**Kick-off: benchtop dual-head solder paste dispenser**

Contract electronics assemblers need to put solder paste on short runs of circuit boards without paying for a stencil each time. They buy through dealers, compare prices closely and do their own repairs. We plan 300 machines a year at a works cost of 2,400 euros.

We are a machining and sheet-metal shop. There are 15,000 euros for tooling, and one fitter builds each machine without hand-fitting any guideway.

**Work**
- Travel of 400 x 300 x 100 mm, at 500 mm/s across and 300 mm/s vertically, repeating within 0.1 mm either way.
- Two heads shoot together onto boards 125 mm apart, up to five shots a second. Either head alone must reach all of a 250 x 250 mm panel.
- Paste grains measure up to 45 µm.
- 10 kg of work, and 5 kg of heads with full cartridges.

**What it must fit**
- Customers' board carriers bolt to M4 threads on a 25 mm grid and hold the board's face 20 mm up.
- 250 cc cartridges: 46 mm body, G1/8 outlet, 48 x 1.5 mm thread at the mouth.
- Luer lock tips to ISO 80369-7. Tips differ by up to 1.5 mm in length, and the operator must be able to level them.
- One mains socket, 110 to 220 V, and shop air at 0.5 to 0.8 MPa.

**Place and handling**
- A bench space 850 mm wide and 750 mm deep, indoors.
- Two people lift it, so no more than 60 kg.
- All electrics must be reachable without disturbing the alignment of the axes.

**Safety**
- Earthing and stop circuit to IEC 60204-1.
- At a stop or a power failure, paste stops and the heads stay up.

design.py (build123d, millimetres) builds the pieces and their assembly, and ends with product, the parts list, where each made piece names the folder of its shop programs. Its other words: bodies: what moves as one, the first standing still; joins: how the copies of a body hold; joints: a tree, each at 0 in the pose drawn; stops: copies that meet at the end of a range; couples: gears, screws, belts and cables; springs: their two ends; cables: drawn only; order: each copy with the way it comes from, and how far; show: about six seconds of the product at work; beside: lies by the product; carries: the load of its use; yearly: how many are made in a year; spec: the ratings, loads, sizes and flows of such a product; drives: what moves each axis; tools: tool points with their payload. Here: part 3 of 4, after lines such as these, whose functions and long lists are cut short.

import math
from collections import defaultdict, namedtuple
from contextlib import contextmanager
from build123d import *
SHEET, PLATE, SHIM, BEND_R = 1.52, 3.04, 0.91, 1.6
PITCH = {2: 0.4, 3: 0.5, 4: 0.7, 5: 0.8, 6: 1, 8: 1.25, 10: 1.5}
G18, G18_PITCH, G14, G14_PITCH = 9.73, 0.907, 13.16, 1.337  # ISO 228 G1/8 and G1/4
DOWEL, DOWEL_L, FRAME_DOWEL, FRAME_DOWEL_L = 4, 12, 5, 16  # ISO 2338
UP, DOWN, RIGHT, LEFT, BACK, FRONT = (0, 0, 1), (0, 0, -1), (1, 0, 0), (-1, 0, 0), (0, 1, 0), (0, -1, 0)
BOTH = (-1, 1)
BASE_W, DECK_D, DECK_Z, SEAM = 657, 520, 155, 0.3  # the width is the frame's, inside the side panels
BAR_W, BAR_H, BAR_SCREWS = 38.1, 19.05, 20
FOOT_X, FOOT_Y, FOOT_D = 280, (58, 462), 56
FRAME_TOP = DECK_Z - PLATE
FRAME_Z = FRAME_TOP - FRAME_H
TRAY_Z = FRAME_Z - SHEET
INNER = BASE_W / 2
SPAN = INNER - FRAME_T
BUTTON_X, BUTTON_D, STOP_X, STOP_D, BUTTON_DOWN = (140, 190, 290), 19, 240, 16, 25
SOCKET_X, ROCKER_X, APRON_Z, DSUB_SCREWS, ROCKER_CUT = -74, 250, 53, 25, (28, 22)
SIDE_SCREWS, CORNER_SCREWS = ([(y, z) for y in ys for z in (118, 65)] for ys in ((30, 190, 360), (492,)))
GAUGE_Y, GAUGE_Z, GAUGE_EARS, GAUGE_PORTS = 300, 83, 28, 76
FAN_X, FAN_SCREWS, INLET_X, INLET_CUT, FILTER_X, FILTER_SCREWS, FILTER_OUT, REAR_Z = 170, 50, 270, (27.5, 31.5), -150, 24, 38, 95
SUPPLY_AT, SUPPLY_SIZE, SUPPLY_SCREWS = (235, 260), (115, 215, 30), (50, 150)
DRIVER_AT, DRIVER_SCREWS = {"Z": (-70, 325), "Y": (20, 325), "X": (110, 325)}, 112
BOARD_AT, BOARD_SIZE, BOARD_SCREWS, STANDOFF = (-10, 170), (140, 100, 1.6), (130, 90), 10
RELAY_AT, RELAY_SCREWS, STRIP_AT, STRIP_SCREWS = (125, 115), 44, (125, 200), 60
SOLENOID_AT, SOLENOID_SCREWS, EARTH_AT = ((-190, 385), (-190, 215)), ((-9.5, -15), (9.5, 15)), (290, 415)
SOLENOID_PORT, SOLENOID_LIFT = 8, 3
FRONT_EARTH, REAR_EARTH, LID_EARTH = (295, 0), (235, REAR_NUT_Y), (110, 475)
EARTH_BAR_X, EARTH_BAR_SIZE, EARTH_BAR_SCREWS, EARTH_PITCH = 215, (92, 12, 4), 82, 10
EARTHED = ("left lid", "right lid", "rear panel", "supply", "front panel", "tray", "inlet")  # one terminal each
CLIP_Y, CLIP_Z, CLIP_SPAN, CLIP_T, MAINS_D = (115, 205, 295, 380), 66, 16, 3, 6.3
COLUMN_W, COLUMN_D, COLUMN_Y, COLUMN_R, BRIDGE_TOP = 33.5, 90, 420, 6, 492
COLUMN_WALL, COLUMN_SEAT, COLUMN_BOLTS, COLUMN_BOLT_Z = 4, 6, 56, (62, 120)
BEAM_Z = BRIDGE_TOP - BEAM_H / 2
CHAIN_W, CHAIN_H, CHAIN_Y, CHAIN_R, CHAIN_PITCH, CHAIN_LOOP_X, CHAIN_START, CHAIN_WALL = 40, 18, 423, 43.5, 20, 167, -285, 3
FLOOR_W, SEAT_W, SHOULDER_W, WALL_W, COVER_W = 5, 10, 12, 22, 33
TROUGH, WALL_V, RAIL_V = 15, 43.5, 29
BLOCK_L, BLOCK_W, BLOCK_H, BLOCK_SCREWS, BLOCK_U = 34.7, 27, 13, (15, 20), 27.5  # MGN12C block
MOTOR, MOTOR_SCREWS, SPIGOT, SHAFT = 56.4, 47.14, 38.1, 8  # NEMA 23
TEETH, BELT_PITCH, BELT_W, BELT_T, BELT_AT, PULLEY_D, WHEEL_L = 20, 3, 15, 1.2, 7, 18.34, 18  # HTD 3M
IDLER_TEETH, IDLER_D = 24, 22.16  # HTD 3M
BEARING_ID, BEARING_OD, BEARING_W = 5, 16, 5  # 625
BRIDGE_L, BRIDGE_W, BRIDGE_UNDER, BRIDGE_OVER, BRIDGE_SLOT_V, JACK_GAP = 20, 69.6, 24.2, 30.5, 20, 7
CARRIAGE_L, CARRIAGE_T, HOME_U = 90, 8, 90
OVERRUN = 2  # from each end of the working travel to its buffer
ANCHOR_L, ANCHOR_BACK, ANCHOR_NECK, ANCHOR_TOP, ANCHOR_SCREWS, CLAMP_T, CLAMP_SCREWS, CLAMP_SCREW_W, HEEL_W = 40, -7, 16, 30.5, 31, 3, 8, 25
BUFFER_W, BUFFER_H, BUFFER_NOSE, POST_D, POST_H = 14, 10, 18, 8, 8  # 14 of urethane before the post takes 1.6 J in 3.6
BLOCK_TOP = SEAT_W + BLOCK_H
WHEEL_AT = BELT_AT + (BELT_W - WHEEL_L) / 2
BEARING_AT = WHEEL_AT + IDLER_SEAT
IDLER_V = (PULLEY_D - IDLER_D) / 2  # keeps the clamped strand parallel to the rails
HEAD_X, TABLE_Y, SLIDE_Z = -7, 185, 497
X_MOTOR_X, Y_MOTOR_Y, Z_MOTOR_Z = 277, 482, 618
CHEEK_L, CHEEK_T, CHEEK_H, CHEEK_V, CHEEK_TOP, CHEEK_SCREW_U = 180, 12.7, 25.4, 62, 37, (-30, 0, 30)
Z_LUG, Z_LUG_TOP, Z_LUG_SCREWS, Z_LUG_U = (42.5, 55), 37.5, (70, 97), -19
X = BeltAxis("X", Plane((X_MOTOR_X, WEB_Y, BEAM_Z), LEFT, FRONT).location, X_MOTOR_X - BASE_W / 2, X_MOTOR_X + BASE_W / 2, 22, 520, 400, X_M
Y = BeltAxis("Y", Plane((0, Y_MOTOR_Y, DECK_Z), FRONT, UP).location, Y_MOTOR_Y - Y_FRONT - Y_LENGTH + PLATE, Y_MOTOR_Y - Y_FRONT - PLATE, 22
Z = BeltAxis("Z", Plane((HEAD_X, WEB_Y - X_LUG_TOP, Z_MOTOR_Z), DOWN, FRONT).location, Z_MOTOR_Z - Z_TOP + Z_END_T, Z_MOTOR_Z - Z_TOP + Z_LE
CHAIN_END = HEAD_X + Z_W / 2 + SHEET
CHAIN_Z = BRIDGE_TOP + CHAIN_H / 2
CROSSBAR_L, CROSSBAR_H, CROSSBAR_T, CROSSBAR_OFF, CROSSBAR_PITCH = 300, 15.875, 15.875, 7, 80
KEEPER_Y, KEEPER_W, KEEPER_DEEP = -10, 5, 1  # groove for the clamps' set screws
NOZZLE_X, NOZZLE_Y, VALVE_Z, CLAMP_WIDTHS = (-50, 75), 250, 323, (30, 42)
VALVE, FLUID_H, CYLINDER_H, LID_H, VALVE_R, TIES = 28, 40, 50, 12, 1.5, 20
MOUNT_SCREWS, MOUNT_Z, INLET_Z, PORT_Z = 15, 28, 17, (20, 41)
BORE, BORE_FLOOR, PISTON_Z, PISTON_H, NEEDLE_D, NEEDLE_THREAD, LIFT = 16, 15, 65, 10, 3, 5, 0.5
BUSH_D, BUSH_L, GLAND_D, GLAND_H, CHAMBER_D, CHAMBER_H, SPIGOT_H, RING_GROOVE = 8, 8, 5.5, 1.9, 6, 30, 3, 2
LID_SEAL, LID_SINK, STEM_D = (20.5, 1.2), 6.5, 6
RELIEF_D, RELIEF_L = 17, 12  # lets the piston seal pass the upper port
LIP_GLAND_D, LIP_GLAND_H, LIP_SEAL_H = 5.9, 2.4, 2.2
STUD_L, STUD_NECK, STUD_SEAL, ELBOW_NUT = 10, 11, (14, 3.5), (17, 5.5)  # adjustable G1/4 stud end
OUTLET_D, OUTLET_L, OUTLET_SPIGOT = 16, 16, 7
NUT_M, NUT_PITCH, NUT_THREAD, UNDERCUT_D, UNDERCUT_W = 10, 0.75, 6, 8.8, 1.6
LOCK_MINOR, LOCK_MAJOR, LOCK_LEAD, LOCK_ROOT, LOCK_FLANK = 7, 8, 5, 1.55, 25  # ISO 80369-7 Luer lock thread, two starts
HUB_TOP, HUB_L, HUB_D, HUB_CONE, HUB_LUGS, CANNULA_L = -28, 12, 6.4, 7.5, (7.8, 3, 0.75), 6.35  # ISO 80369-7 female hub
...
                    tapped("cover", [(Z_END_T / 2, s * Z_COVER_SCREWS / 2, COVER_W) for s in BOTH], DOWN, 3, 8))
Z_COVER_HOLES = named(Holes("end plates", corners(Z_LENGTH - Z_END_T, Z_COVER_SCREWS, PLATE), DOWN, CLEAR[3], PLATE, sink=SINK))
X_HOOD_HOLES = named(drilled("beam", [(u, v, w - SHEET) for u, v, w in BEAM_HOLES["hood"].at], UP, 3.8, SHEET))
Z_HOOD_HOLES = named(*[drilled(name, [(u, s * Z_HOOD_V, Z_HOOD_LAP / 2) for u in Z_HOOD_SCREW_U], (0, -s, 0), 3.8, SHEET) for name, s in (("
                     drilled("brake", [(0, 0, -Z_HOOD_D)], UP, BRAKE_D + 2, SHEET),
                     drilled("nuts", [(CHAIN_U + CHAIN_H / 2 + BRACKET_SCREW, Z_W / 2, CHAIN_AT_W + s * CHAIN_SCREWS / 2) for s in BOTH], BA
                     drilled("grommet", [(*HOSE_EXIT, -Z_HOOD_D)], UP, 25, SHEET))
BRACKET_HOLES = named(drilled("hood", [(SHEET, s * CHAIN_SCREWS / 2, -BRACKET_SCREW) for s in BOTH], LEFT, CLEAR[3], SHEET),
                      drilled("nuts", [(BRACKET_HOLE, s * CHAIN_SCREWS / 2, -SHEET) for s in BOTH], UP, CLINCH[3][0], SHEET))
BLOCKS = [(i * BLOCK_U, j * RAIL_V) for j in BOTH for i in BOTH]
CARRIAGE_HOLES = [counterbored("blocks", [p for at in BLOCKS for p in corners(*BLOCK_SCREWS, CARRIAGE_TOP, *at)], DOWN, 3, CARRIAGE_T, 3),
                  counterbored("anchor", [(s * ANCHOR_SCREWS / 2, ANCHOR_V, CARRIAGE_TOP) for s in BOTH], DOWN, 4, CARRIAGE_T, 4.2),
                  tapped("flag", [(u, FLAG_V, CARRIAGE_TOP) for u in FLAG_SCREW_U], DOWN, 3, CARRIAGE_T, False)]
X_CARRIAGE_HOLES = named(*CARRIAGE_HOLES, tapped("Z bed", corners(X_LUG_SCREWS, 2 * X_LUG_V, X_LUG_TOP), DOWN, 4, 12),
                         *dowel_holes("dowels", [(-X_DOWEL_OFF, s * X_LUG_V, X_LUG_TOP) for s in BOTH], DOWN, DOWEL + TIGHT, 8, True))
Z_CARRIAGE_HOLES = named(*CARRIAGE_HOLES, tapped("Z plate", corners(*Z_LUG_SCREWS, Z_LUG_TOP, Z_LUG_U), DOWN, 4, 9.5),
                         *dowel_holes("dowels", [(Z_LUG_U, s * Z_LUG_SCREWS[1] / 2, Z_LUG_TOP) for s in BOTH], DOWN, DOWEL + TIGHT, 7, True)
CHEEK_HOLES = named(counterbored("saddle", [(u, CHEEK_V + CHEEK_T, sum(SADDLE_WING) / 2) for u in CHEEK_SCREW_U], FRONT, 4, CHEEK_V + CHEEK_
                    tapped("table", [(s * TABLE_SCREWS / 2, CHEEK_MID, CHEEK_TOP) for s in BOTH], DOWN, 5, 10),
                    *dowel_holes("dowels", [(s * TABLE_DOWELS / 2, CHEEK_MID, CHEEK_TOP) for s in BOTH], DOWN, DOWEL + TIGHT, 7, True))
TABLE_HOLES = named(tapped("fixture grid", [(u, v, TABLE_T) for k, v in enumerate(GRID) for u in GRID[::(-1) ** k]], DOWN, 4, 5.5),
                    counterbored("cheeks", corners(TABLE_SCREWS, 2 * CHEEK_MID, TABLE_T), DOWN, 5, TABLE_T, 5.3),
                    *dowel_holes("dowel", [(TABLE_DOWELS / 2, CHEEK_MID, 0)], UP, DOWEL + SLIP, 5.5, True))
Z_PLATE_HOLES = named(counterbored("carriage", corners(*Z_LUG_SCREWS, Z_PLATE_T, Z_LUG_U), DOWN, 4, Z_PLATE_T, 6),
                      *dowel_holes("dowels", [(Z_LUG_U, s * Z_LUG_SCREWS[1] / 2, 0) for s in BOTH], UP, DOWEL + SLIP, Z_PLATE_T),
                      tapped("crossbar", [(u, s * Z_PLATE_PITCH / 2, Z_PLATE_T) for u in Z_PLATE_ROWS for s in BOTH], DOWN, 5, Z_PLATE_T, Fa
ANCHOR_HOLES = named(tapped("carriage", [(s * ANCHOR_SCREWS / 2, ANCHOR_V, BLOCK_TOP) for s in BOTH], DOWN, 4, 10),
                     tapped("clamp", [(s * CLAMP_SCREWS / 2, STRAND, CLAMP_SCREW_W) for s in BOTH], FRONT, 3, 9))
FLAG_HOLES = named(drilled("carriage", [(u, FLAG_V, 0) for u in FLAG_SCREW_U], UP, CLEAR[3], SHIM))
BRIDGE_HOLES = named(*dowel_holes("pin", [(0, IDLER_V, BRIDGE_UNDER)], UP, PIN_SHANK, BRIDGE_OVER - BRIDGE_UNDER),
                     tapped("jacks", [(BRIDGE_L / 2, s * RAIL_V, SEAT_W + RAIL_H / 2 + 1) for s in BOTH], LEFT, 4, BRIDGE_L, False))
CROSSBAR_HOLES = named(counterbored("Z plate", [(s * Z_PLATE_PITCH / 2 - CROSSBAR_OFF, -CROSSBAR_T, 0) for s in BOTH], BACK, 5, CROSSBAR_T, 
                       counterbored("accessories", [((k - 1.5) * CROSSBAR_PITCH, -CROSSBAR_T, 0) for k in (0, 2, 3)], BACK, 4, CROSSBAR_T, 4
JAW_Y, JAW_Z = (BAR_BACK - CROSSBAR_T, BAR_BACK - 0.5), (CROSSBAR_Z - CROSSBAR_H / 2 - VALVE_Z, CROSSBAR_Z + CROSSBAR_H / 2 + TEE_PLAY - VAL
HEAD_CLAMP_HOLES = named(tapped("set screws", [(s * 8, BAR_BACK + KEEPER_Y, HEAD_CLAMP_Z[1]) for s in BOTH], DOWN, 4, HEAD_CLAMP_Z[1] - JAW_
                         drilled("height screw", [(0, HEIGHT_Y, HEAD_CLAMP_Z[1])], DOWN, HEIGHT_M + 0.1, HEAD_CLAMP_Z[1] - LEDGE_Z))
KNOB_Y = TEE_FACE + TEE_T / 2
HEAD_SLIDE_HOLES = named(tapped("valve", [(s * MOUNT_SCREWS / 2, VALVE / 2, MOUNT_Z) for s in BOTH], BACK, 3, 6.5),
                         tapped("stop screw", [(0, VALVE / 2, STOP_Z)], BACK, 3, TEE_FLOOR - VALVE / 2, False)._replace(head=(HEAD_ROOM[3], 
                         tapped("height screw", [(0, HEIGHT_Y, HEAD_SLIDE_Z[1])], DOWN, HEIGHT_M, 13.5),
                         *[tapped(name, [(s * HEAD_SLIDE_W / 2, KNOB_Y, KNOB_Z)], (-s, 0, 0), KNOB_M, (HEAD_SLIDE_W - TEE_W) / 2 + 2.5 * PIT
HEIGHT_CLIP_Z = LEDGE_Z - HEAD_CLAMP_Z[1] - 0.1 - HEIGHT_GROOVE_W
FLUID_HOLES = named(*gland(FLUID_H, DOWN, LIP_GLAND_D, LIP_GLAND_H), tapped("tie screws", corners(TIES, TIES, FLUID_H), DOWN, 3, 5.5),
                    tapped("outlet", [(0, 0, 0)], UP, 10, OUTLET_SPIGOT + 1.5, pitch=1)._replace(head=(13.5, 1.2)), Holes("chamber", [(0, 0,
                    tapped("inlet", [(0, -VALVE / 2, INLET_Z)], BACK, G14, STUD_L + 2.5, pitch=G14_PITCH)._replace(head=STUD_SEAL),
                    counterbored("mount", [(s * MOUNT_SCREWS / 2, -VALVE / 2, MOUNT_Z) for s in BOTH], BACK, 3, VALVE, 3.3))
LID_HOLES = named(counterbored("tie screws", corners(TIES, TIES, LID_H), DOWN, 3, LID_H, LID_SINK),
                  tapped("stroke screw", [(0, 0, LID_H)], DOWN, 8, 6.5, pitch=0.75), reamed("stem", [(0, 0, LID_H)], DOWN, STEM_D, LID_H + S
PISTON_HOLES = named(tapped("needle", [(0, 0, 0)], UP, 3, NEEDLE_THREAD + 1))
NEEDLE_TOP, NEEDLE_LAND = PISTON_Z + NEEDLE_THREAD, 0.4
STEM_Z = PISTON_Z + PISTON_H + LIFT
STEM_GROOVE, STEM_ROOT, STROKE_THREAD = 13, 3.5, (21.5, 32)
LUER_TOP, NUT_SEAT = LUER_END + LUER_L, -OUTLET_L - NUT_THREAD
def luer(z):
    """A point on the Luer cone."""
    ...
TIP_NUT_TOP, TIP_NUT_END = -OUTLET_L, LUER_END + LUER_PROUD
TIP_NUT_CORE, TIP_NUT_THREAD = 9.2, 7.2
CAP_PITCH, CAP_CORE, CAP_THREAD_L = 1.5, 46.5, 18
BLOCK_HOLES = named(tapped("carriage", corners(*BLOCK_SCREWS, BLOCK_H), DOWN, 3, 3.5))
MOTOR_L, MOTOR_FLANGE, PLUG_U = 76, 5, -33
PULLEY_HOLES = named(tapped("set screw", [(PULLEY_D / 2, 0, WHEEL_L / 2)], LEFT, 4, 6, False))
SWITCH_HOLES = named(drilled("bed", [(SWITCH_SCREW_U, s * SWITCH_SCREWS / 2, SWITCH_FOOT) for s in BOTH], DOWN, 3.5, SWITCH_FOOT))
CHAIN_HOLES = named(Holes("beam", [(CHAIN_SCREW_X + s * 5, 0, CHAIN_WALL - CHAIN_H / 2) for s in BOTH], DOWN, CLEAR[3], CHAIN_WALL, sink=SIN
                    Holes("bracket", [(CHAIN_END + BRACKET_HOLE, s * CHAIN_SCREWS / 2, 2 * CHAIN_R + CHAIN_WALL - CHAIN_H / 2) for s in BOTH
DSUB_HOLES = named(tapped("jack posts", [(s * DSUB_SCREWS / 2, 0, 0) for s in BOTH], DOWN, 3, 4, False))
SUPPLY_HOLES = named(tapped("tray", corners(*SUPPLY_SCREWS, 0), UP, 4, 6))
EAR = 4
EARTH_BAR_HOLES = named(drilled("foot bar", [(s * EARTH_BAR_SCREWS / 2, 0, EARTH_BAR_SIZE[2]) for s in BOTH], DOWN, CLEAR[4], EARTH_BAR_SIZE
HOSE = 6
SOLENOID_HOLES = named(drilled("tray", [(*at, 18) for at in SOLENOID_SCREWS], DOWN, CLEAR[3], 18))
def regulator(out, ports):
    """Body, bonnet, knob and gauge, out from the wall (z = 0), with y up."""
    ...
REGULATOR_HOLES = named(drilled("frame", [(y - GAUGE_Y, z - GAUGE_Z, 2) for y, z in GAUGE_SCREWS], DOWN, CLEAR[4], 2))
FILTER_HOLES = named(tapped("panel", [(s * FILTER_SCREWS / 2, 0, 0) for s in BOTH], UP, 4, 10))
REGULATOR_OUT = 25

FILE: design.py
def make_paste_regulator():
    with BuildPart() as p:
        along_z(oblong(-20, 20, -35, 16, 3), 0, 2)
        block(-14, 14, -16, 16, 2, 6)
        regulator(REGULATOR_OUT, [s * GAUGE_PORTS / 2 for s in BOTH])
        bore(REGULATOR_HOLES)
    return p.part


def make_filter_regulator():
    with BuildPart() as p:
        block(-17, 17, -12, 12, 0, 8)
        regulator(REGULATOR_OUT, [-FILTER_OUT])
        rod((0, 0, REGULATOR_OUT), RIGHT, 12, 45)
        with Locations(Pos(0, -18, REGULATOR_OUT) * Rot(90, 0, 0)):
            add(turned([(0, 0), (17, 0), (17, 52, 12), (4, 52), (4, 64), (0, 64)]))
        bore(FILTER_HOLES)
    return p.part


HAND_VALVE_L = 34


def make_hand_valve():
    """Shut, it holds back the hose's air and vents the cartridge."""
    with BuildPart() as p:
        add(turned([(0, -4), (2.5, -4), (2.5, 0), (4.9, 0), (4.9, 6), (6.5, 6), (6.5, 30), (4, 30), (4, 32.5), (5.5, 32.5), (5.5, HAND_VALVE_L), (0, HAND_VALVE_L)]))
        along_z(hexagon(10), 0, 6)
        rod((0, 0, 16), FRONT, 11, 12)
        block(-2, 2, -19, -11, 9, 23)  # its handle, in line with the hose when open
        Hole(1.25)
        rod((0, 0, HAND_VALVE_L - 8), UP, HOSE, 9, Mode.SUBTRACT)
        rod((0, 5, 16), BACK, 2, 3, Mode.SUBTRACT)  # vent
    return p.part


ELBOW_OUT, ELBOW_L = 8.5, 18


def make_air_elbow():
    with BuildPart() as p:
        add(turned([(0, -4), (2.5, -4), (2.5, 0), (4, 0), (4, 13, 2), (0, 13)]))
        along_z(hexagon(8.5), 0, 3)
        rod((0, 0, ELBOW_OUT), BACK, 10, ELBOW_L)
        rod((0, 0, -4), UP, 2.5, ELBOW_OUT + 5.5, Mode.SUBTRACT)
        rod((0, 0, ELBOW_OUT), BACK, 2.2, ELBOW_L, Mode.SUBTRACT)
    return p.part


Y_FITTING_L, Y_FITTING_LEGS = 36, 12


def make_y_fitting():
    with BuildPart() as p:
        rod((0, 0, 0), UP, 12, 16)
        along_z(centred(0, 0, 25, 13, 6), 14, 22)
        for s in BOTH:
            with Locations((s * Y_FITTING_LEGS / 2, 0, 22)):
                add(turned([(0, 0), (5.7, 0), (5.7, 10), (4, 10), (4, 12), (5.7, 12), (5.7, Y_FITTING_L - 22), (0, Y_FITTING_L - 22)]))
            rod((s * Y_FITTING_LEGS / 2, 0, 17), UP, 4, Y_FITTING_L, Mode.SUBTRACT)
        block(-8.5, 8.5, -2.5, 2.5, 16, 20, Mode.SUBTRACT)
        rod((0, 0, 0), UP, 4, 17, Mode.SUBTRACT)
    return p.part


ELBOW_REACH, ELBOW_RISE = CARTRIDGE_OUT - VALVE / 2, CARTRIDGE_Z - INLET_Z
FEED_D = 5


def make_feed_elbow():
    """Its stud is turned until the riser stands upright, and a nut then locks it over an O-ring."""
    riser = [(7, -7.5, 5), (7, 12), (7.75, 12), (7.75, 23), (7, 23), (7, ELBOW_RISE), (G18 / 2, ELBOW_RISE), (G18 / 2, ELBOW_RISE + 9)]
    with BuildPart() as p:
        add(turned([(0, -7.5), *riser, (0, ELBOW_RISE + 9)]))
        along_z(hexagon(16), 23, 34)
        rod((0, 0, 0), BACK, G14, ELBOW_REACH)
        rod((0, ELBOW_REACH, 0), BACK, STUD_NECK, STUD_SEAL[1])
        rod((0, ELBOW_REACH + STUD_SEAL[1], 0), BACK, G14, STUD_L - STUD_SEAL[1])
        rod((0, 0, -3), UP, FEED_D, 2 * ELBOW_RISE, Mode.SUBTRACT)
        rod((0, 0, 0), BACK, FEED_D + 0.5, 2 * ELBOW_REACH, Mode.SUBTRACT)
    return p.part


def make_cartridge():
    r, top = CARTRIDGE_D / 2, CARTRIDGE_L
    return turned([(G18 / 2, 0), (9, 0), (9, 13, 3), (r, 36, 8), (r, top - 21), (CAP_THREAD / 2, top - 21), (CAP_THREAD / 2, top - 8), (r, top - 8), (r, top), (r - 2.5, top), (r - 2.5, 37), (3, 12), (3, 10.5), (G18 / 2, 10.5)])


def make_follower():
    r = CARTRIDGE_D / 2 - 2.5 + 0.03  # its lip wipes the wall
    return turned([(0, 0), (4, 0), (r, 14), (r, 32), (r - 1.2, 32), (r - 1.2, 15), (3.5, 1.5), (0, 1.5)])


def make_dispensing_tip():
    """A standard metal Luer lock hub. Its fine cannula"""
    (across, wide, thick), end = HUB_LUGS, HUB_TOP - HUB_L
    cone = [(r - 0.005, z) for r, z in (luer(HUB_TOP), luer(HUB_TOP - HUB_CONE))]
    with BuildPart() as p:
        along_z(disc(across) & centred(0, 0, 2 * across, wide), HUB_TOP - thick, HUB_TOP)
        add(turned([(0, TIP_END), (0.455, TIP_END), (0.455, end), (2, end), (HUB_D / 2, end + 1.5), (HUB_D / 2, HUB_TOP), (0, HUB_TOP)]))
        along_z(centred(0, 0, 7, 7, 1.5), end + 1.5, TIP_NUT_END - 1)  # square grip
        add(turned([(0, TIP_END), (0, HUB_TOP), *cone, (0.305, HUB_TOP - HUB_CONE - 1), (0.305, TIP_END)]), mode=Mode.SUBTRACT)
    return p.part


# ================================================================ bought pendant: y up, its face at z = 0
def make_pendant_keys():
    with BuildPart() as p:
        block(-33, 33, 21, 128, -3.5, -2)
        with BuildSketch(Plane.XY.offset(-2)):
            for x, y, w, h in KEYS:
                with Locations((x, y)):
                    RectangleRounded(w, h, 2.2)
        extrude(amount=3.8)
    return p.part


def make_pendant_screen():
    with BuildPart() as p:
        along_z(centred(0, SCREEN_Z, SCREEN[0] - 5, SCREEN[1] - 4), -5, -2)
    return p.part


def make_pendant_handle():
    root = PENDANT_H - 10
    with BuildPart() as p:
        along_z(outline(symmetric([(0, HANDLE_TOP - 6, 6), (10, HANDLE_TOP - 9, 8), (27, HANDLE_TOP - 9, 4), (28, root), (39, root), (35, HANDLE_TOP, 12)])), -19, -9)
        fillet([e for e in p.edges().filter_by(Plane.XY) if e.center().Y > root + 1], 2)
    return p.part


def make_pendant_case():
    with BuildPart() as p:
        along_z(outline(symmetric([*PENDANT_SIDE, (0, PENDANT_H, 300)])), -PENDANT_T, 0)
        fillet(p.edges().group_by(Axis.Z)[-1], 6)
        fillet(p.edges().group_by(Axis.Z)[0], 6)
        loft([Pos(0, 0, z) * centred(0, SCREEN_Z, SCREEN[0] + grow, SCREEN[1] + grow, 1.5) for z, grow in ((-2, 0), (0, 4))], mode=Mode.SUBTRACT)
        for inset in (make_pendant_keys(), make_pendant_screen(), make_pendant_handle()):
            add(inset, mode=Mode.SUBTRACT)
        along_y(Pos(0, -PENDANT_T / 2) * d_shell(17.6, 8.6, 2.2), 0, 6, Mode.SUBTRACT)  # cable socket
    return p.part


# ================================================================ bill of materials
AL, PROFILE, AL_SHEET, STEEL, STAINLESS, BRASS = "aluminium 6061-T6", "aluminium 6063-T6", "aluminium 5052-H32", "steel DC01", "stainless steel 303", "brass C360"
BRIGHT_BAR = "free-cutting steel 11SMnPb30"
WHITE, SILVER, GOLD, COPPER, BLACK = "#e4e6ec paint", "aluminium", "#f0a028 anodised aluminium", "#b8733c anodised aluminium", "black plastic"
PIECES = {}


def thread(d, pitch, start, end, male=True):
    start, end = ((0, 0, p) if not isinstance(p, tuple) else p for p in (start, end))
    return {"male": male, "d": d, "pitch": pitch, "from": start, "to": end}


def taps(sets):
    return [thread(h.tap, h.pitch, tuple(p), tuple(Vector(p) + Vector(h.along) * h.thread), False) for h in sets.values() if h.tap for p in h.at]


def made(material, finish, *names, **words):
    for name in names:
        PIECES[name] = {"folder": name.lower().replace(" ", "_"), "material": material, "finish": finish, **words}


def bought(name, what, finish=None, material=None, grams=None, **words):
    PIECES[name] = {"bought": what, **{k: v for k, v in (("finish", finish), ("material", material), ("grams", grams)) if v}, **words}
    return name


made(AL, SILVER, "Left frame side", "Right frame side", "Deck bar", "Foot bar", "X carriage", "Z carriage", "Saddle", "Saddle cheek", "Table", "Z plate", "Z end plate",
     "Belt anchor", "Belt clamp", "Idler bridge", "Crossbar")
made(PROFILE, SILVER, "Column", "Beam", "Y bed", "Z bed", "X cover", "Y cover")
made(AL_SHEET, SILVER, "Deck", "Column cap", "Y end plate", "Z cover")
made(AL_SHEET, WHITE, "Left deck lid", "Right deck lid", "X hood", "Z hood")
made(STEEL, WHITE, "Front panel", "Rear panel", "Left side panel", "Right side panel", "Corner panel")
made(STEEL, "zinc steel", "Tray", "Chain bracket", "Home flag")
made(AL, COPPER, "Left head clamp", "Right head clamp")
made(AL, GOLD, "Valve cylinder")
made(AL, GOLD, "Head slide", threads=taps(HEAD_SLIDE_HOLES))
made(AL, GOLD, "Valve lid", threads=taps(LID_HOLES))
made(AL, SILVER, "Fluid block", threads=taps(FLUID_HOLES))
made(AL, SILVER, "Cartridge cap")
made(BRIGHT_BAR, "blackened steel", "Idler pin")
made(BRIGHT_BAR, "nickel", "Lock knob", threads=[thread(KNOB_M, PITCH[KNOB_M], DOG_L, KNOB_THREAD)])
made(BRIGHT_BAR, "nickel", "Height screw", threads=[thread(HEIGHT_M, PITCH[HEIGHT_M], -HEIGHT_L, HEIGHT_THREAD - HEIGHT_L)])
made(STAINLESS, "stainless steel", "Stroke screw", threads=[thread(8, 0.75, *STROKE_THREAD)])
made("stainless steel 304", "stainless steel", "Needle", threads=[thread(3, PITCH[3], NEEDLE_TOP, PISTON_Z)])
made(STAINLESS, "stainless steel", "Outlet", threads=[thread(10, 1, OUTLET_SPIGOT, 1.5), thread(NUT_M, NUT_PITCH, NUT_SEAT, -OUTLET_L - UNDERCUT_W)])
made("acetal (POM)", "white plastic", "Valve seat")
made(BRASS, "nickel", "Tip nut", threads=[thread(NUT_M, NUT_PITCH, TIP_NUT_TOP, TIP_NUT_TOP - TIP_NUT_THREAD, False)])
made(BRASS, "brass", "Piston", threads=taps(PISTON_HOLES))
made(BRASS, "brass", "Seal bush")
made("spring steel", "steel", "Valve spring")
made("FR4", "green", "Motion board")

for a, kg in ((X, 0.34), (Y, 0.27), (Z, 0.14)):
    guide = f"MGN12C linear guide, rail {a.rail_l} with two blocks"
    bought(f"{a.name} rail", guide, "steel", "steel", 1000 * kg)
    bought(f"{a.name} block", guide, "steel", "steel", 34, threads=taps(BLOCK_HOLES))
    bought(f"{a.name} belt", f"open-ended timing belt HTD 3M x 15, steel cords, {round(2 * idler_u(a) / BELT_PITCH + (TEETH + IDLER_TEETH) / 2)} teeth", "black rubber", "rubber", round(idler_u(a) / 11))
STEPPER, BRAKE_STEPPER = "stepper motor NEMA 23 x 76, 3 A, 1.9 N m", "stepper motor NEMA 23 x 76, 3 A, 1.9 N m, with 24 V power-off brake of 2.5 N m"
bought("Motor", STEPPER, "black paint", "steel", 1050)
bought("Motor shaft", STEPPER, "steel", "steel", 28)
bought("Brake motor", BRAKE_STEPPER, "black paint", "steel", 1420)
bought("Brake motor shaft", BRAKE_STEPPER, "steel", "steel", 28)
bought("Pulley", "timing pulley HTD 3M, 20 teeth, bore 8", SILVER, "aluminium", 10, threads=taps(PULLEY_HOLES))
bought("Idler", f"timing idler pulley HTD 3M, {IDLER_TEETH} teeth, bored for two 625 bearings", SILVER, "aluminium", 9)
bought("Bearing inner ring", "BEARING 625")
bought("Bearing outer ring", "BEARING 625")
bought("E-clip", "DIN6799 4")
bought("Height clip", f"DIN6799 {HEIGHT_GROOVE}")
bought("Dowel", f"ISO2338 {DOWEL}x{DOWEL_L}")
bought("Frame dowel", f"ISO2338 {FRAME_DOWEL}x{FRAME_DOWEL_L}")
BUFFER = "urethane stop block 25 x 14 x 10, 90 Shore A, with a bonded steel bush for M5"
bought("Buffer", BUFFER, "black rubber", "TPU", 3.5)
bought("Buffer post", BUFFER, "zinc steel", "steel", 1.5)
bought("Home switch", "slotted optical sensor EE-SX674-WR, 5 to 24 V, NPN", BLACK, "PBT-GF30", 4)
for part, weight in (("run", 135), ("loop", 75)):
    bought(f"Chain {part}", "cable drag chain 12 x 34, R 43, with end links", "#2c2f3a plastic", "PA6", weight)
bought("Foot", "levelling foot 56, M10, rubber sole", "chrome", "steel", 130, threads=[thread(10, PITCH[10], 22, 54)])
bought("Foot nut", "ISO4035 M10")
bought("Push button", "metal push button 19 mm, 24 V", "stainless steel", "stainless steel 304", 18, threads=[thread(BUTTON_D, 1, 0, -14)])
bought("Button nut", "panel nut M19x1", "nickel", BRASS, 4, threads=[thread(BUTTON_D, 1, 0, 3, False)])
bought("Stop button", "emergency stop button 16 mm, latching, two NC contacts, 24 V", "#dc2a22 plastic", "PC", 20, threads=[thread(STOP_D, 1, 0, -14)])
bought("Stop nut", "panel nut M16x1", "nickel", BRASS, 3, threads=[thread(STOP_D, 1, 0, 3, False)])
bought("Rocker switch", "mains rocker switch KCD4, two poles, 250 V 16 A", "#8e1c1c plastic", "PA6", 16)
bought("Pendant socket", "D-sub socket DE-9, panel mount", "#2f72b8 plastic", "PBT-GF30", 8, threads=taps(DSUB_HOLES))
bought("Jack post", "D-sub jack post M3", "nickel", BRASS, 1, threads=[thread(3, PITCH[3], 0, -5)])
bought("Mains inlet", "IEC C14 mains inlet 250 V with 10 A fuse, snap-in", BLACK, "PA6", 22)
bought("Fan", "fan 60 x 15, 24 V 2 W", BLACK, "PBT-GF30", 40)
bought("Power supply", "enclosed power supply 110-220 V to 24 V 350 W, with terminal cover", SILVER, "aluminium", 760, threads=taps(SUPPLY_HOLES))
bought("Stepper driver", "stepper driver DM542, 24 V 4.2 A", "black paint", "aluminium", 230)
bought("Stop relay", "power relay, flange mount, coil 24 V 1.8 W, tin oxide contact for 40 A at 24 V DC and 240 A inrush", BLACK, "PBT-GF30", 40)
bought("Terminal strip", "barrier terminal strip TB-2504, 4 ways, 25 A", BLACK, "PBT-GF30", 45)
bought("Earth bar", f"earth terminal bar, {len(EARTHED)} ways", "brass", BRASS, 42)
bought("Rocker boot", "insulating boot, 28 x 22", "black rubber", "rubber", 4)
bought("Inlet boot", "insulating boot, 27 x 31", "black rubber", "rubber", 5)
for part in ("Rocker", "Inlet"):
    bought(f"{part} tie", "cable tie 3.6 x 200", "white plastic", "PA6", 0.7)
bought("Cable clip", "twin cable clip for 6.3 mm", "white plastic", "PA6", 1)
bought("Earth tag", "ring terminal M4", "tin", "copper", 1)

bought("Toothed washer", "toothed lock washer DIN 6797 A 4.3", "zinc steel", "spring steel", 0.1)
bought("Earth stud", "STUD M4x12")
bought("Nut M4", "ISO4032 M4")
bought("Lock nut M4", "ISO10511 M4")
bought("Clinch nut M3", "CLINCH M3")
bought("Clinch nut M4", "CLINCH M4")
bought("Standoff", f"STANDOFF M3x{STANDOFF}")
bought("Small grommet", "rubber grommet for a hole of 10", "black rubber", "rubber", 1)
bought("Way grommet", "rubber grommet strip, 170 long", "black rubber", "rubber", 4)
bought("Large grommet", "rubber grommet for a hole of 25", "black rubber", "rubber", 3)
bought("Needle solenoid", "5/2 solenoid valve 4V110, 24 V 2.5 W, with push-in fittings", SILVER, "aluminium", 130)
bought("Paste solenoid", "direct-acting 3/2 solenoid valve, normally closed, 0 to 0.8 MPa, 24 V 3 W, with push-in fittings", SILVER, "aluminium", 130)
bought("Solenoid spacer", "steel spacer 3.2 x 6 x 3", "zinc steel", "steel", 0.5)
bought("Paste regulator", "air regulator AR2000 with gauge, bracket and elbows", "#1c2028 paint", "aluminium", 260)
bought("Filter regulator", "air filter regulator AFR2000 with gauge and fittings", "#1c2028 paint", "aluminium", 330, threads=taps(FILTER_HOLES))
bought("Y fitting", "push-in Y fitting for 6 mm hose", "#e0e2e6 plastic", "PBT-GF30", 7)
bought("Hand valve", "3/2 hand valve, M5 to push-in for 6 mm hose, vents its M5 side when shut", "#e0e2e6 plastic", "PBT-GF30", 12, threads=[thread(5, PITCH[5], 0, -4)])
bought("Air elbow", "push-in swivel elbow M5 for 6 mm hose", "#e0e2e6 plastic", BRASS, 6, threads=[thread(5, PITCH[5], 0, -4)])
bought("Feed elbow", "adjustable brass stud elbow, G1/4 to G1/8", "brass", BRASS, 85,
       threads=[thread(G18, G18_PITCH, ELBOW_RISE, ELBOW_RISE + 9), *[thread(G14, G14_PITCH, *[(0, ELBOW_REACH + y, 0) for y in ys]) for ys in ((STUD_SEAL[1], STUD_L), (-STUD_L, 0))]])
bought("Elbow nut", "lock nut G1/4", "brass", BRASS, 5, threads=[thread(G14, G14_PITCH, 0, ELBOW_NUT[1], False)])
bought("Cartridge", "dispensing cartridge 250 cc, G1/8 outlet", "#dcdfe0 plastic", "PP", 72, threads=[thread(G18, G18_PITCH, 0, 10.5, False), thread(CAP_THREAD, CAP_PITCH, CARTRIDGE_L - 21, CARTRIDGE_L - 8)])
bought("Follower", "wiper piston for a 250 cc cartridge", "white plastic", "LDPE", 5)
bought("Dispensing tip", "Luer lock dispensing tip, metal hub, 20 gauge x 1/4 inch", "stainless steel", "stainless steel 304", 2.5)
bought("Lip seal", f"spring-energised PTFE rod seal {NEEDLE_D} x {LIP_GLAND_D} x {LIP_SEAL_H}", "white plastic", "PTFE", 0.1, flexible=True)
bought("Stroke nut", "ISO4035 M8x0.75")
O_RINGS = {"Needle seal": (NEEDLE_D, 1.5), "Stem seal": (STEM_ROOT, 1.5), "Piston seal": (13, 1.5), "Lid seal": (RELIEF_D, 1.5), "Outlet seal": (10, 1.5), "Elbow seal": (STUD_NECK, 2), "Cap seal": (42, 2)}
for ring, size in O_RINGS.items():
    bought(ring, "ORING {}x{}".format(*size))

# ================================================================ places and order of assembly
# Screws of the axes and heads, each needle in its piston and each tip nut are set in threadlocker.
# The base is wired from above, and the two deck lids go on last; they come off with the axes in place, to reach all that is on the tray.
PLACES, BODIES, JOINS, STEPS = defaultdict(list), defaultdict(list), [], [[]]
JOINTS, COUPLES, STOPS, DRIVES, SPRINGS = [], [], [], [], []
FLIP = Rot(180, 0, 0)
STANDARDS = {"Cap screw": "ISO4762", "Button screw": "ISO7380", "Flat screw": "ISO10642", "Set screw": "ISO4026"}


def spot(frame, *p):
    return [round(c, 3) for c in (frame * Pos(*p)).position]


def way(frame, direction=UP):
    return [round(c, 6) for c in (frame * Pos(*direction)).position - frame.position]


def place(piece, places, body):
    names = [f"{piece}-{len(PLACES[piece]) + k + 1}" for k in range(len(places))]
    PLACES[piece] += places
    BODIES[body] += names
    return names


def fit(piece, places, body="frame", come=None, travel=40, join=None, **how):
    """One step of the order. The copies come in along their own z, unless another way is given."""
    names = place(piece, places if isinstance(places, list) else [places], body)
    STEPS[-1].append({"put": names, **(how or {"from": come or way(PLACES[piece][-1]), "travel": travel})})
    JOINS.extend([name, *join] for name in names if join)
    return names if isinstance(places, list) else names[0]


def screws(kind, m, length, places, body="frame", finish="zinc steel"):
    return fit(bought(f"{kind} M{m}x{length}", f"{STANDARDS[kind]} M{m}x{length}", finish), places, body, travel=length + 8)


def seats(frame, holes):
    return [frame * at for at in mouths(holes, holes.head[1] if holes.head else 0)]


@contextmanager
def aside(name, come=None, travel=40, **how):
    """Builds a group on the bench, then puts it in."""
    STEPS.append([])
    yield
    steps = STEPS.pop()
    STEPS[-1] += [{"group": name, "steps": steps}, {"put": [f"@{name}"], **(how or {"from": come, "travel": travel})}]


def build_drive(a, on, moves, carrier, motor, rated, peak, speed):
    """Guides, motor, idler, belt and carriage of one axis, on its bed."""
    f, n, holes = a.frame, a.name.lower(), named(*bed_holes(a))
    up, down, at = way(f), way(f, DOWN), f * Pos(a.pose, 0, 0)
    rails = [f * Pos(a.rail_from, s * RAIL_V, SEAT_W) for s in BOTH]
    fit(f"{a.name} rail", rails, on)
    screws("Cap screw", 3, 10, [p * Pos(0, 0, 3.5) for p in seats(f, holes["rails"])], on)
    for u, v in BLOCKS:
        run_on = a.rail_from + a.rail_l + BLOCK_L / 2 + 1 - a.pose - u
        fit(f"{a.name} block", at * Pos(u, v, SEAT_W), moves, path=[way(f, (run_on, 0, 0)), way(f, (0, 0, 40))])
    with aside(f"{a.name} motor", down, 110):
        stator, rotor = place(motor, [f * Rot(0, 0, {"X": 0, "Y": 180, "Z": 90}[a.name])], on) + place(f"{motor} shaft", [f], f"{n} rotor")
        STEPS[-1].append({"put": [stator, rotor]})
        pulley = fit("Pulley", f * Pos(0, 0, WHEEL_AT), f"{n} rotor")
        screws("Set screw", 4, 4, f * Pos(SHAFT / 2 - 0.5 + 4, 0, WHEEL_AT + WHEEL_L / 2) * Rot(0, 90, 0), f"{n} rotor")
    screws("Cap screw", 4, 12, [f * Pos(p) * FLIP for p in corners(MOTOR_SCREWS, MOTOR_SCREWS, -MOTOR_FLANGE)], on)
    buffers = []
    for u, turn in zip(buffer_u(a), (0, 180)):
        post = [f * Pos(u, 0, FLOOR_W) * Rot(0, 0, turn)]
        buffers += place("Buffer", post, on)
        STEPS[-1].append({"put": [buffers[-1], *place("Buffer post", post, on)], "from": up, "travel": 40})
    screws("Button screw", 5, 12, seats(f * Pos(0, 0, POST_H), holes["buffers"]), on)
    fit("Home switch", f * Pos(0, 0, FLOOR_W), on)
    screws("Cap screw", 3, 8, seats(f * Pos(0, 0, FLOOR_W), SWITCH_HOLES["bed"]), on)
    bridge = f * Pos(idler_u(a), 0, 0)
    axle = bridge * Pos(0, IDLER_V, 0)
    with aside(f"{a.name} idler", up, 50):
        pin = fit("Idler pin", axle, on, down, join=(fit("Idler bridge", bridge, on), "press"))
        outers = []
        for w in (BEARING_AT + BEARING_W, BEARING_AT):
            rings = place("Bearing inner ring", [axle * Pos(0, 0, w)], on) + place("Bearing outer ring", [axle * Pos(0, 0, w)], f"{n} idler")
            STEPS[-1].append({"put": rings, "from": down, "travel": 30})
            outers.append(rings[1])
        fit("E-clip", axle * Pos(0, 0, BEARING_AT - 0.75), on, way(f, LEFT))
        idler = fit("Idler", axle * Pos(0, 0, WHEEL_AT), f"{n} idler", down)
        JOINS.extend([outer, idler, "glue"] for outer in outers)
        screws("Set screw", 4, 16, [p * Pos(0, 0, 16 - BRIDGE_L - JACK_GAP) for p in seats(bridge, BRIDGE_HOLES["jacks"])], on)
    screws("Button screw", 4, 30, [bridge * Pos(0, s * BRIDGE_SLOT_V, BRIDGE_OVER) for s in BOTH], on)
    belt = fit(f"{a.name} belt", f * Pos(0, 0, BELT_AT), on, in_place="threaded")
    anchor = fit("Belt anchor", at, moves)
    fit("Belt clamp", at, moves)
    screws("Button screw", 3, 12, [p * Pos(0, 0, BELT_T + CLAMP_T) for p in seats(at, ANCHOR_HOLES["clamp"])], moves)
    with aside(f"{carrier} with flag", up, 50):
        plate = fit(carrier, at, moves)
        flag = at * Pos(0, 0, BLOCK_TOP - SHIM)
        fit("Home flag", flag, moves, down)
        screws("Button screw", 3, 8, seats(flag, FLAG_HOLES["carriage"]), moves)
    screws("Cap screw", 3, 8, seats(at, CARRIAGE_HOLES[0]), moves)
    screws("Cap screw", 4, 12, seats(at, CARRIAGE_HOLES[1]), moves)
    ends = [a.pose - HOME_U - a.travel - 2 * OVERRUN, a.pose - HOME_U]
    JOINTS.extend([{"name": n, "type": "slide", "on": on, "moves": moves, "at": spot(at, 0, 0, BLOCK_TOP), "axis": way(f, LEFT), "range": ends},
                   {"name": f"{n} motor", "type": "hinge", "on": on, "moves": f"{n} rotor", "at": spot(f, 0, 0, 0), "axis": up},
                   {"name": f"{n} idler", "type": "hinge", "on": on, "moves": f"{n} idler", "at": spot(axle, 0, 0, BEARING_AT + BEARING_W), "axis": up}])
    STOPS.extend({"joint": n, "at": end, "between": [anchor, buffer]} for end, buffer in zip(ends[::-1], buffers))
    COUPLES.extend([{"follows": f"{n} motor", "drive": n, "ratio": 360 / (TEETH * BELT_PITCH), "between": [pulley, anchor], "belt": belt},
                    {"follows": f"{n} idler", "drive": f"{n} motor", "between": [idler, pulley], "belt": belt}])
    DRIVES.append({"joint": n, "by": [stator, rotor], "rated": rated, "peak": peak, "speed": speed, "brake": a is Z})
    return at, plate


def dowels(frame, holes, body, into, piece="Dowel"):
    fit(piece, [frame * p for p in mouths(holes, holes.thread)], body, join=(into, "press"))


def earth_point(at, sheet, t=SHEET):
    """A stud pressed into a patch that is masked from the coat."""
    fit("Earth stud", at, come=way(at, DOWN), join=(sheet, "press"))
    for piece, above in (("Toothed washer", 0), ("Earth tag", 0.5), ("Nut M4", 1.3)):
        fit(piece, at * Pos(0, 0, t + above), travel=15)


def cover_tabs(name, at, part):
    boot = fit(f"{name} boot", at, come=way(at, DOWN), join=(part, "press"))
    fit(f"{name} tie", at, come=way(at, DOWN), join=(boot, "clamp"))


def panel_screws(places):
    """The last bonds the panel to the frame, through a toothed washer on a patch that is masked from the coat."""
    fit("Toothed washer", places[-1], travel=10)
    screws("Button screw", 4, 10, [*places[:-1], places[-1] * Pos(0, 0, 0.5)])


def build_base():
    sides = {s: Pos(s * FRAME_X, 0, 0) for s in BOTH}
    left = fit("Left frame side", sides[-1])
    bars = fit("Deck bar", [Pos(0, *p) for p in DECK_BARS], come=RIGHT)
    fit("Foot bar", [Pos(0, *p) for p in FOOT_BARS], come=RIGHT)
    right = fit("Right frame side", sides[1], come=RIGHT)
    for at, bar in zip(DECK_BARS, bars):
        for end, _ in ENDS:
            dowels(Pos(0, *at), DECK_BAR_HOLES[f"dowel, {end}"], "frame", bar, "Frame dowel")
    for at, bar in zip(DECK_BARS[::2], bars[::2]):
        dowels(Pos(0, *at), DECK_BAR_HOLES["bed dowel"], "frame", bar, "Frame dowel")
    for s, side in zip(BOTH, (left, right)):
        screws("Cap screw", 6, 20, seats(sides[s], frame_side_holes(s)["cross bars"]))
        dowels(sides[s], frame_side_holes(s)["column dowels"]._replace(thread=FRAME_DOWEL_L - COLUMN_SEAT), "frame", side, "Frame dowel")
    fit("Earth bar", EARTH_BAR_AT)
    screws("Cap screw", 4, 12, seats(EARTH_BAR_AT, EARTH_BAR_HOLES["foot bar"]))
    clips = [Plane((SPAN, y, CLIP_Z), FRONT, LEFT).location for y in CLIP_Y]
    fit("Cable clip", clips)
    screws("Cap screw", 4, 12, [at * Pos(0, 0, CLIP_T) for at in clips])
    with aside("control panel", FRONT, 80):
        panel = fit("Front panel", Location())
        earth_point(Pos(*FRONT_EARTH, TRAY_Z), panel)
        fit("Clinch nut M3", [p * FLIP for p in mouths(FRONT_HOLES["nuts"], SHEET)], travel=10, join=(panel, "press"))
        for button, nut, xs in (("Push button", "Button nut", BUTTON_X), ("Stop button", "Stop nut", [STOP_X])):
            fit(button, [DESK * Pos(x, 0) for x in xs])
            fit(nut, [DESK * Pos(x, 0, -SHEET) * FLIP for x in xs])
        rocker = fit("Rocker switch", APRON * Pos(ROCKER_X, 0), join=(panel, "snap"))
        cover_tabs("Rocker", APRON * Pos(ROCKER_X, 0), rocker)
        fit("Pendant socket", APRON * Pos(SOCKET_X, 0, -SHEET), come=BACK)
        fit("Jack post", [APRON * Pos(SOCKET_X + s * DSUB_SCREWS / 2, 0) for s in BOTH])
    screws("Button screw", 4, 10, seats(Location(), FRONT_HOLES["frame"]))


def build_sides():
    for s, name in zip(BOTH, ("Left side panel", "Right side panel")):
        at = Pos(s * (INNER + SHEET / 2), 0, 0)
        for panel, holes in ((name, SIDE_SCREWS), ("Corner panel", CORNER_SCREWS)):
            fit(panel, at, come=(s, 0, 0))
            panel_screws([Plane((s * (INNER + SHEET), *p), z_dir=(s, 0, 0)).location for p in holes])
    fit("Paste regulator", GAUGE_AT)
    screws("Cap screw", 4, 12, seats(GAUGE_AT, REGULATOR_HOLES["frame"]))


def lid_stud(side):
    return Pos(side * LID_EARTH[0], LID_EARTH[1], DECK_Z) * FLIP


def build_lids():
    for s, name in zip(BOTH, ("Left deck lid", "Right deck lid")):
        with aside(f"{name} with stud", path=[(0, 0, 10), (0, DECK_D + 80, 0)]):
            earth_point(lid_stud(s), fit(name, Pos(0, 0, FRAME_TOP)), PLATE)
        screws("Flat screw", 3, 10, seats(Pos(0, 0, FRAME_TOP), deck_lid_holes(s)["screws"]))


def build_y_axis():
    f = Y.frame
    fit("Deck", Pos(0, 0, FRAME_TOP))
    with aside("Y axis", UP, 100):
        fit("Y bed", f)
        at, _ = build_drive(Y, "frame", "table", "Saddle", "Motor", 80, 195, 500)
    screws("Button screw", 5, 20, seats(f, Y_BED_HOLES["deck bars"]))
    fit("Y cover", f)
    for end in (f * Pos(Y.end, 0, 0), f * Pos(Y.start, 0, 0) * Rot(0, 0, 180)):
        fit("Y end plate", end, come=way(end, RIGHT))
        screws("Button screw", 4, 10, seats(end, Y_END_HOLES["bed"]))
        screws("Button screw", 3, 10, seats(end, Y_END_HOLES["cover"]))
    for side in (at * Rot(0, 0, 180), at):
        cheek = fit("Saddle cheek", side, "table", way(side, BACK))
        screws("Cap screw", 4, 16, seats(side, CHEEK_HOLES["saddle"]), "table")
    dowels(at, CHEEK_HOLES["dowels"], "table", cheek)
    fit("Table", at * Pos(0, 0, CHEEK_TOP), "table")
    screws("Cap screw", 5, 12, seats(at * Pos(0, 0, CHEEK_TOP), TABLE_HOLES["cheeks"]), "table")


def column_bolts(at, joint):
    screws("Cap screw", 6, {"base": 16, "beam": 20}[joint], [at * p * FLIP for p in mouths(COLUMN_HOLES[joint], COLUMN_SEAT)])


def build_column(hand, at):
    with aside(f"{hand} column", way(at, RIGHT)):
        fit("Way grommet", at * Pos(0, 0, BEAM_Z), come=way(at, LEFT), join=(fit("Column", at), "snap"))
    column_bolts(at, "base")


def build_bridge():
    f = X.frame
    columns = [Pos(BASE_W / 2, COLUMN_Y, 0), Pos(-BASE_W / 2, COLUMN_Y, 0) * Rot(0, 0, 180)]
    build_column("right", columns[0])
    with aside("X axis", path=[(-10, 0, 0), (0, 0, 140)]):
        beam = fit("Beam", f)
        for end, _, _ in BEAM_ENDS:
            dowels(f, BEAM_HOLES[f"dowels, {end}"], "frame", beam, "Frame dowel")
        carriage_at, plate = build_drive(X, "frame", "carriage", "X carriage", "Motor", 80, 195, 500)
        dowels(carriage_at, X_CARRIAGE_HOLES["dowels"], "carriage", plate)
    build_column("left", columns[1])
    for at in columns:
        column_bolts(at, "beam")
        for cap in (at * Pos(0, 0, COLUMN_TOP), at * Pos(0, 0, FRAME_Z) * FLIP):
            fit("Column cap", cap, travel=10)
            screws("Button screw", 3, 8, seats(cap, COLUMN_CAP_HOLES["column"]))
    fit("X hood", f, come=BACK, travel=60)
    screws("Button screw", 3, 8, seats(f, X_HOOD_HOLES["beam"]))
    fit("X cover", f * Pos(X_MOTOR_X, 0, 0))
    screws("Button screw", 3, 16, seats(f * Pos(X_MOTOR_X, 0, 0), X_COVER_HOLES["columns"]))


def build_z_axis():
    f = Z.frame
    fit("Z bed", f, "carriage")
    screws("Cap screw", 4, 16, seats(f, Z_BED_HOLES["X carriage"]), "carriage")
    at, plate = build_drive(Z, "carriage", "slide", "Z carriage", "Brake motor", 130, 195, 300)
    screws("Cap screw", 2, 4, seats(f, Z_BED_HOLES["wall screw"]), "carriage", "blackened steel")
    for end in (f * Pos(Z.end, 0, 0), f * Pos(Z.start, 0, 0) * Rot(0, 0, 180)):
        fit("Z end plate", end, "carriage", way(end, RIGHT))
        screws("Cap screw", 4, 12, seats(end, Z_END_HOLES["bed"]), "carriage")
    cover = f * Pos((Z.start + Z.end) / 2, 0, COVER_W)
    fit("Z cover", cover, "carriage")
    screws("Flat screw", 3, 10, seats(cover, Z_COVER_HOLES["end plates"]), "carriage")
    dowels(at, Z_CARRIAGE_HOLES["dowels"], "slide", plate)
    fit("Z plate", at * Pos(0, 0, Z_LUG_TOP), "slide")
    screws("Cap screw", 4, 16, seats(at * Pos(0, 0, Z_LUG_TOP), Z_PLATE_HOLES["carriage"]), "slide")
    bracket = Pos(CHAIN_END, CHAIN_Y, BRIDGE_TOP + 2 * CHAIN_R)
    with aside("Z hood with bracket", BACK, 120):
        shell = fit("Z hood", f, "carriage")
        fit("Clinch nut M3", seats(f, Z_HOOD_HOLES["nuts"]), "carriage", travel=10, join=(shell, "press"))
        fit("Large grommet", seats(f, Z_HOOD_HOLES["grommet"]), "carriage", join=(shell, "snap"))
        angle = fit("Chain bracket", bracket, "carriage", RIGHT)
        fit("Clinch nut M3", seats(bracket, BRACKET_HOLES["nuts"]), "carriage", travel=10, join=(angle, "press"))
        screws("Button screw", 3, 6, seats(bracket, BRACKET_HOLES["hood"]), "carriage")
    for side in ("left", "right"):
        screws("Button screw", 3, 8, seats(f, Z_HOOD_HOLES[side]), "carriage")
    chain = Pos(0, CHAIN_Y, CHAIN_Z)
    STEPS[-1].append({"put": place("Chain run", [chain], "frame") + place("Chain loop", [chain], "carriage"), "from": BACK, "travel": 80})
    screws("Flat screw", 3, 8, seats(chain, CHAIN_HOLES["beam"]))
    screws("Flat screw", 3, 8, seats(chain, CHAIN_HOLES["bracket"]), "carriage")


HEADS = {hand: (Pos(x, NOZZLE_Y, VALVE_Z), s) for hand, x, s in zip(("left", "right"), NOZZLE_X, BOTH)}
ELBOW_LEAN = 40
CAP_AT = Pos(0, -CARTRIDGE_OUT, CARTRIDGE_Z + CARTRIDGE_L + CAP_SEAL + CAP_ROOF - CAP_H)


def air_elbows(hand):
    f, s = HEADS[hand]
    return [f * Pos(0, -VALVE / 2, FLUID_H + z) * Rot(90, 0, 0) * Rot(0, 0, s * ELBOW_LEAN) for z in PORT_Z]


def build_mount(hand):
    (f, s), head, height, feed, lock = HEADS[hand], f"{hand} head", f"{hand} height", f"{hand} height screw", f"{hand} lock"
    hung, knob_at = f * Pos(0, HEIGHT_Y, HEAD_CLAMP_Z[1]), f * Pos(s * TEE_W / 2, KNOB_Y, KNOB_Z) * Rot(0, 90 * s, 0)
    with aside(f"{hand} mount", (s, 0, 0), CROSSBAR_L / 2):
        clamp = fit(f"{hand.title()} head clamp", f, "slide")
        screw = fit("Height screw", hung, feed)
        fit("Height clip", hung * Pos(0, 0, HEIGHT_CLIP_Z) * Rot(0, 0, 90), feed, FRONT)
        slide = fit("Head slide", f, head, DOWN, 60)
        stop, = screws("Cap screw", 3, 8, seats(f, HEAD_SLIDE_HOLES["stop screw"]), head)
        knob = fit("Lock knob", knob_at, lock)
    screws("Set screw", 4, 16, [f * Pos(x, y, JAW_Z[1] - TEE_PLAY - KEEPER_DEEP + 16) for x, y, _ in HEAD_CLAMP_HOLES["set screws"].at], "slide")
    rise = PITCH[HEIGHT_M] / 360
    JOINTS.extend([{"name": height, "type": "slide", "on": "slide", "moves": head, "at": spot(f, 0, KNOB_Y, KNOB_Z), "axis": UP, "range": [-HEIGHT_SET, HEIGHT_SET], "after": {lock: 90}, "holds_by": [knob, clamp]},
                   {"name": feed, "type": "hinge", "on": "slide", "moves": feed, "at": spot(hung, 0, 0, -5), "axis": DOWN, "range": [round(j * HEIGHT_SET / rise) for j in BOTH], "after": {lock: 90}},
                   {"name": lock, "type": "screw", "on": head, "moves": lock, "at": spot(knob_at, 0, 0, DOG_L), "axis": way(knob_at), "pitch": PITCH[KNOB_M], "range": [0, 6 * 360], "comes_out": True}])
    COUPLES.append({"follows": height, "drive": feed, "ratio": rise, "between": [slide, screw]})
    STOPS.extend([*[{"joint": height, "at": j * HEIGHT_SET, "between": [stop, clamp]} for j in BOTH], {"joint": lock, "at": 0, "between": [knob, clamp]}])


def build_head(hand):
    f, head, moving = HEADS[hand][0], f"{hand} head", f"{hand} needle"
    level = lambda z: f * Pos(0, 0, z)
    lid, inlet = FLUID_H + CYLINDER_H, f * Pos(0, -VALVE / 2, INLET_Z) * Rot(90, 0, 0)
    build_mount(hand)
    with aside(f"{hand} valve", FRONT):
        fit("Fluid block", f, head)
        fit("Outlet seal", level(0.6), head, DOWN)
        with aside(f"{hand} outlet", DOWN):
            seat = fit("Valve seat", level(SEAT_Z), head, join=(fit("Outlet", f, head), "press"))
            fit("Tip nut", f, head, DOWN, 30)
        fit("Lip seal", level(FLUID_H - BUSH_L / 2 - LIP_SEAL_H), head)
        fit("Seal bush", level(FLUID_H - BUSH_L / 2), head)
        fit("Needle seal", level(FLUID_H + (BUSH_L + GLAND_H) / 2), head)
        cylinder = fit("Valve cylinder", level(FLUID_H), head)
        with aside(f"{hand} piston", UP, 120):
            piston = fit("Piston", level(PISTON_Z), moving)
            fit("Piston seal", level(PISTON_Z + PISTON_H / 2), moving)
            needle = fit("Needle", f, moving, DOWN)
        spring = fit("Valve spring", level(PISTON_Z + PISTON_H), head)
        fit("Lid seal", level(lid - LID_SEAL[1] / 2), head)
        fit("Valve lid", level(lid), head)
        screws("Cap screw", 3, 60, seats(level(lid), LID_HOLES["tie screws"]), head)
        with aside(f"{hand} stroke screw", UP):
            limit = fit("Stroke screw", level(STEM_Z), head)
            fit("Stroke nut", level(lid + LID_H), head, DOWN)
            fit("Stem seal", level(STEM_Z + STEM_GROOVE + RING_GROOVE / 2), head, DOWN)
        fit("Air elbow", air_elbows(hand), head)
    screws("Cap screw", 3, 30, seats(f, FLUID_HOLES["mount"]), head, "blackened steel")
    # Its nut, tightened to 20 N m, holds the elbow against 16 N m; a full cartridge asks 5.3 N m at the X drive's peak.
    with aside(f"{hand} feed elbow", FRONT):
        fit("Feed elbow", f * Pos(0, -CARTRIDGE_OUT, INLET_Z), head)
        fit("Elbow nut", inlet, head, BACK)
        fit("Elbow seal", inlet * Pos(0, 0, -STUD_SEAL[1] / 2), head, BACK)
    fit("Dispensing tip", f, head, path=[(0, 0, -2 * LOCK_LEAD)], lead=LOCK_LEAD, at=spot(f, 0, 0, HUB_TOP))
    cartridge = f * Pos(0, -CARTRIDGE_OUT, CARTRIDGE_Z)
    barrel = fit("Cartridge", cartridge, head)
    # The follower's lip is tight in the barrel, and air slides it down as the paste is used
    fit("Follower", cartridge * Pos(0, 0, 150), head, travel=110, join=(barrel, "press"))
    fit("Cap seal", cartridge * Pos(0, 0, CARTRIDGE_L + CAP_SEAL / 2), head)
    fit("Cartridge cap", f * CAP_AT, head)
    fit("Hand valve", f * CAP_AT * Pos(0, 0, CAP_H), head)
    joint = f"{hand} valve"
    JOINTS.append({"name": joint, "type": "slide", "on": head, "moves": moving, "at": spot(f, 0, 0, PISTON_Z), "axis": UP, "range": [0, LIFT]})
    STOPS.extend([{"joint": joint, "at": 0, "between": [needle, seat]}, {"joint": joint, "at": LIFT, "between": [piston, limit]}])
    SPRINGS.append({"copy": spring, "from": [moving, spot(f, 0, 0, PISTON_Z + PISTON_H)], "to": [head, spot(f, 0, 0, lid - SPIGOT_H)]})
    DRIVES.append({"joint": joint, "by": [cylinder, piston], "rated": 77, "peak": 97, "speed": 50})  # the piston at 0.4 and 0.5 MPa; the spring takes 27 N of it

EARTH_BAR_AT = Pos(EARTH_BAR_X, FOOT_Y[1], FRAME_Z + BAR_H)
GAUGE_AT = Plane((-INNER - SHEET, GAUGE_Y, GAUGE_Z), FRONT, LEFT).location
FILTER_AT = Plane((FILTER_X, DECK_D, REAR_Z), LEFT, BACK).location
BOARD_Z, SOLENOID_Z = TRAY_Z + STANDOFF, FRAME_Z + SOLENOID_LIFT


def build_electrics():
    here, tray = Location(), Pos(0, 0, TRAY_Z)
    with aside("rear panel with fan", BACK, 60):
        panel = fit("Rear panel", here)
        earth_point(Pos(*REAR_EARTH, FRAME_Z), panel)
        fit("Clinch nut M4", seats(here, REAR_HOLES["nuts"]), travel=10, join=(panel, "press"))
        fit("Small grommet", seats(here, REAR_HOLES["grommet"]), join=(panel, "snap"))
        inlet = fit("Mains inlet", REAR * Pos(INLET_X, 0), join=(panel, "snap"))
        cover_tabs("Inlet", REAR * Pos(INLET_X, 0), inlet)
        fit("Fan", REAR * Pos(FAN_X, 0, -SHEET) * FLIP)
        screws("Button screw", 4, 25, seats(here, REAR_HOLES["fan"]))
        fit("Lock nut M4", [p * FLIP for p in mouths(REAR_HOLES["fan"], SHEET + 15)], travel=15)
        fit("Filter regulator", FILTER_AT)
        screws("Button screw", 4, 10, seats(here, REAR_HOLES["filter"]))
    screws("Button screw", 4, 10, seats(here, REAR_HOLES["frame"]))
    with aside("electrical tray", DOWN, 80):
        sheet = fit("Tray", tray)
        fit("Clinch nut M3", seats(tray, TRAY_HOLES["units"]) + seats(tray, TRAY_HOLES["solenoids"]), join=(sheet, "press"))
        fit("Standoff", [tray * Pos(p) for p in TRAY_HOLES["standoffs"].at], come=DOWN, join=(sheet, "press"))
        earth_point(Pos(*EARTH_AT, TRAY_Z), sheet)
        fit("Power supply", Pos(*SUPPLY_AT, FRAME_Z))
        screws("Button screw", 4, 6, seats(tray, TRAY_HOLES["supply"]))
        fit("Stepper driver", [Pos(*at, FRAME_Z) for at in DRIVER_AT.values()])
        fit("Stop relay", Pos(*RELAY_AT, FRAME_Z))
        fit("Terminal strip", Pos(*STRIP_AT, FRAME_Z))
        screws("Cap screw", 3, 8, [Pos(x, y, FRAME_Z + EAR) for x, y, _ in TRAY_HOLES["units"].at])
        fit("Solenoid spacer", [Pos(x, y, FRAME_Z) for x, y, _ in TRAY_HOLES["solenoids"].at])
        for name, at in zip(("Needle solenoid", "Paste solenoid"), SOLENOID_AT):
            fit(name, Pos(*at, SOLENOID_Z))
        screws("Cap screw", 3, 25, [p for at in SOLENOID_AT for p in seats(Pos(*at, SOLENOID_Z), SOLENOID_HOLES["tray"])])
        fit("Motion board", Pos(*BOARD_AT, BOARD_Z))
        screws("Button screw", 3, 6, seats(Pos(*BOARD_AT, BOARD_Z), BOARD_HOLES["standoffs"]))
    screws("Button screw", 4, 10, seats(tray, TRAY_HOLES["frame"]))
    for k, (x, y, _) in enumerate(TRAY_HOLES["feet"].at):
        with aside(f"foot {k + 1}", DOWN, 30):
            fit("Foot", Pos(x, y, 0))
            fit("Foot nut", Pos(x, y, TRAY_Z - 5))


def y_fitting(at, heading, spread):
    heading = Vector(heading).normalized()
    return Plane(at, Vector(spread) - heading * heading.dot(Vector(spread)), heading).location


SUPPLY_Y = y_fitting((FILTER_X + FILTER_OUT, 450, REAR_Z), FRONT, RIGHT)
PASTE_Y = y_fitting((-17, 358, 744), (0.1, -0.8, 0.55), (1, 0, -1))
VALVE_YS = [y_fitting((-10, 303, 678), (0.5, -0.35, -0.8), (1, 0, 0.6)), y_fitting((-4, 321, 688), (0.5, -0.35, -0.8), (1, 0, 0.6))]
CROSSBAR_AT = Pos(HEAD_X + CROSSBAR_OFF, CROSSBAR_BACK, CROSSBAR_Z)

build_base()
build_electrics()
fit("Y fitting", SUPPLY_Y, path=[(0, 40, 0), (0, 0, 80)])
build_y_axis()
build_bridge()
build_sides()
build_z_axis()
fit("Crossbar", CROSSBAR_AT, "slide", FRONT)
screws("Cap screw", 5, 20, seats(CROSSBAR_AT, CROSSBAR_HOLES["Z plate"]), "slide")
for head in HEADS:
    build_head(head)
fit("Y fitting", [PASTE_Y, *VALVE_YS], "slide", UP)
build_lids()
PENDANT = []
for part, look, stuff, weight in (("case", "#363c38 plastic", "ABS", 380), ("screen", "#a9c8f5 plastic", "glass", 40), ("keys", "#cfe6e8 rubber", "silicone", 30), ("handle", "#f08c3a plastic", "ABS", 12)):
    PENDANT += place(bought(f"Pendant {part}", "teach pendant, RS-232, 3.5 inch colour screen, 31 keys", look, stuff, weight), [Pos(PENDANT_AT[0], PENDANT_AT[1] - PENDANT_T, 0) * Rot(90, 0, 0)], "frame")
STEPS[-1].append({"put": PENDANT, "from": FRONT, "travel": 40})

# ================================================================ wires and hoses
CABLES = []
SHEATH, EARTH, RED, DARK, GREY, MILKY = (f"{colour} plastic" for colour in ("#d9772a", "#7fae2a", "#c0281e", "black", "#77797c", "#eceef2"))


def laid(body, d, points):
    """Straight runs through the points, with bends of over three diameters' radius."""
    points = [Vector(*p) for p in points]
    ways = [(b - a).normalized() for a, b in zip(points, points[1:])]
    out = [(points[0], ways[0])]
    for p, a, b in zip(points[1:], ways, ways[1:]):
        lead_in = 3.2 * d * math.tan(math.radians(a.get_angle(b) / 2))
        out += [(p - a * lead_in, a), (p + b * lead_in, b)]
    return [[body, [round(c, 2) for c in p], [round(c, 4) for c in t]] for p, t in out + [(points[-1], ways[-1])]]
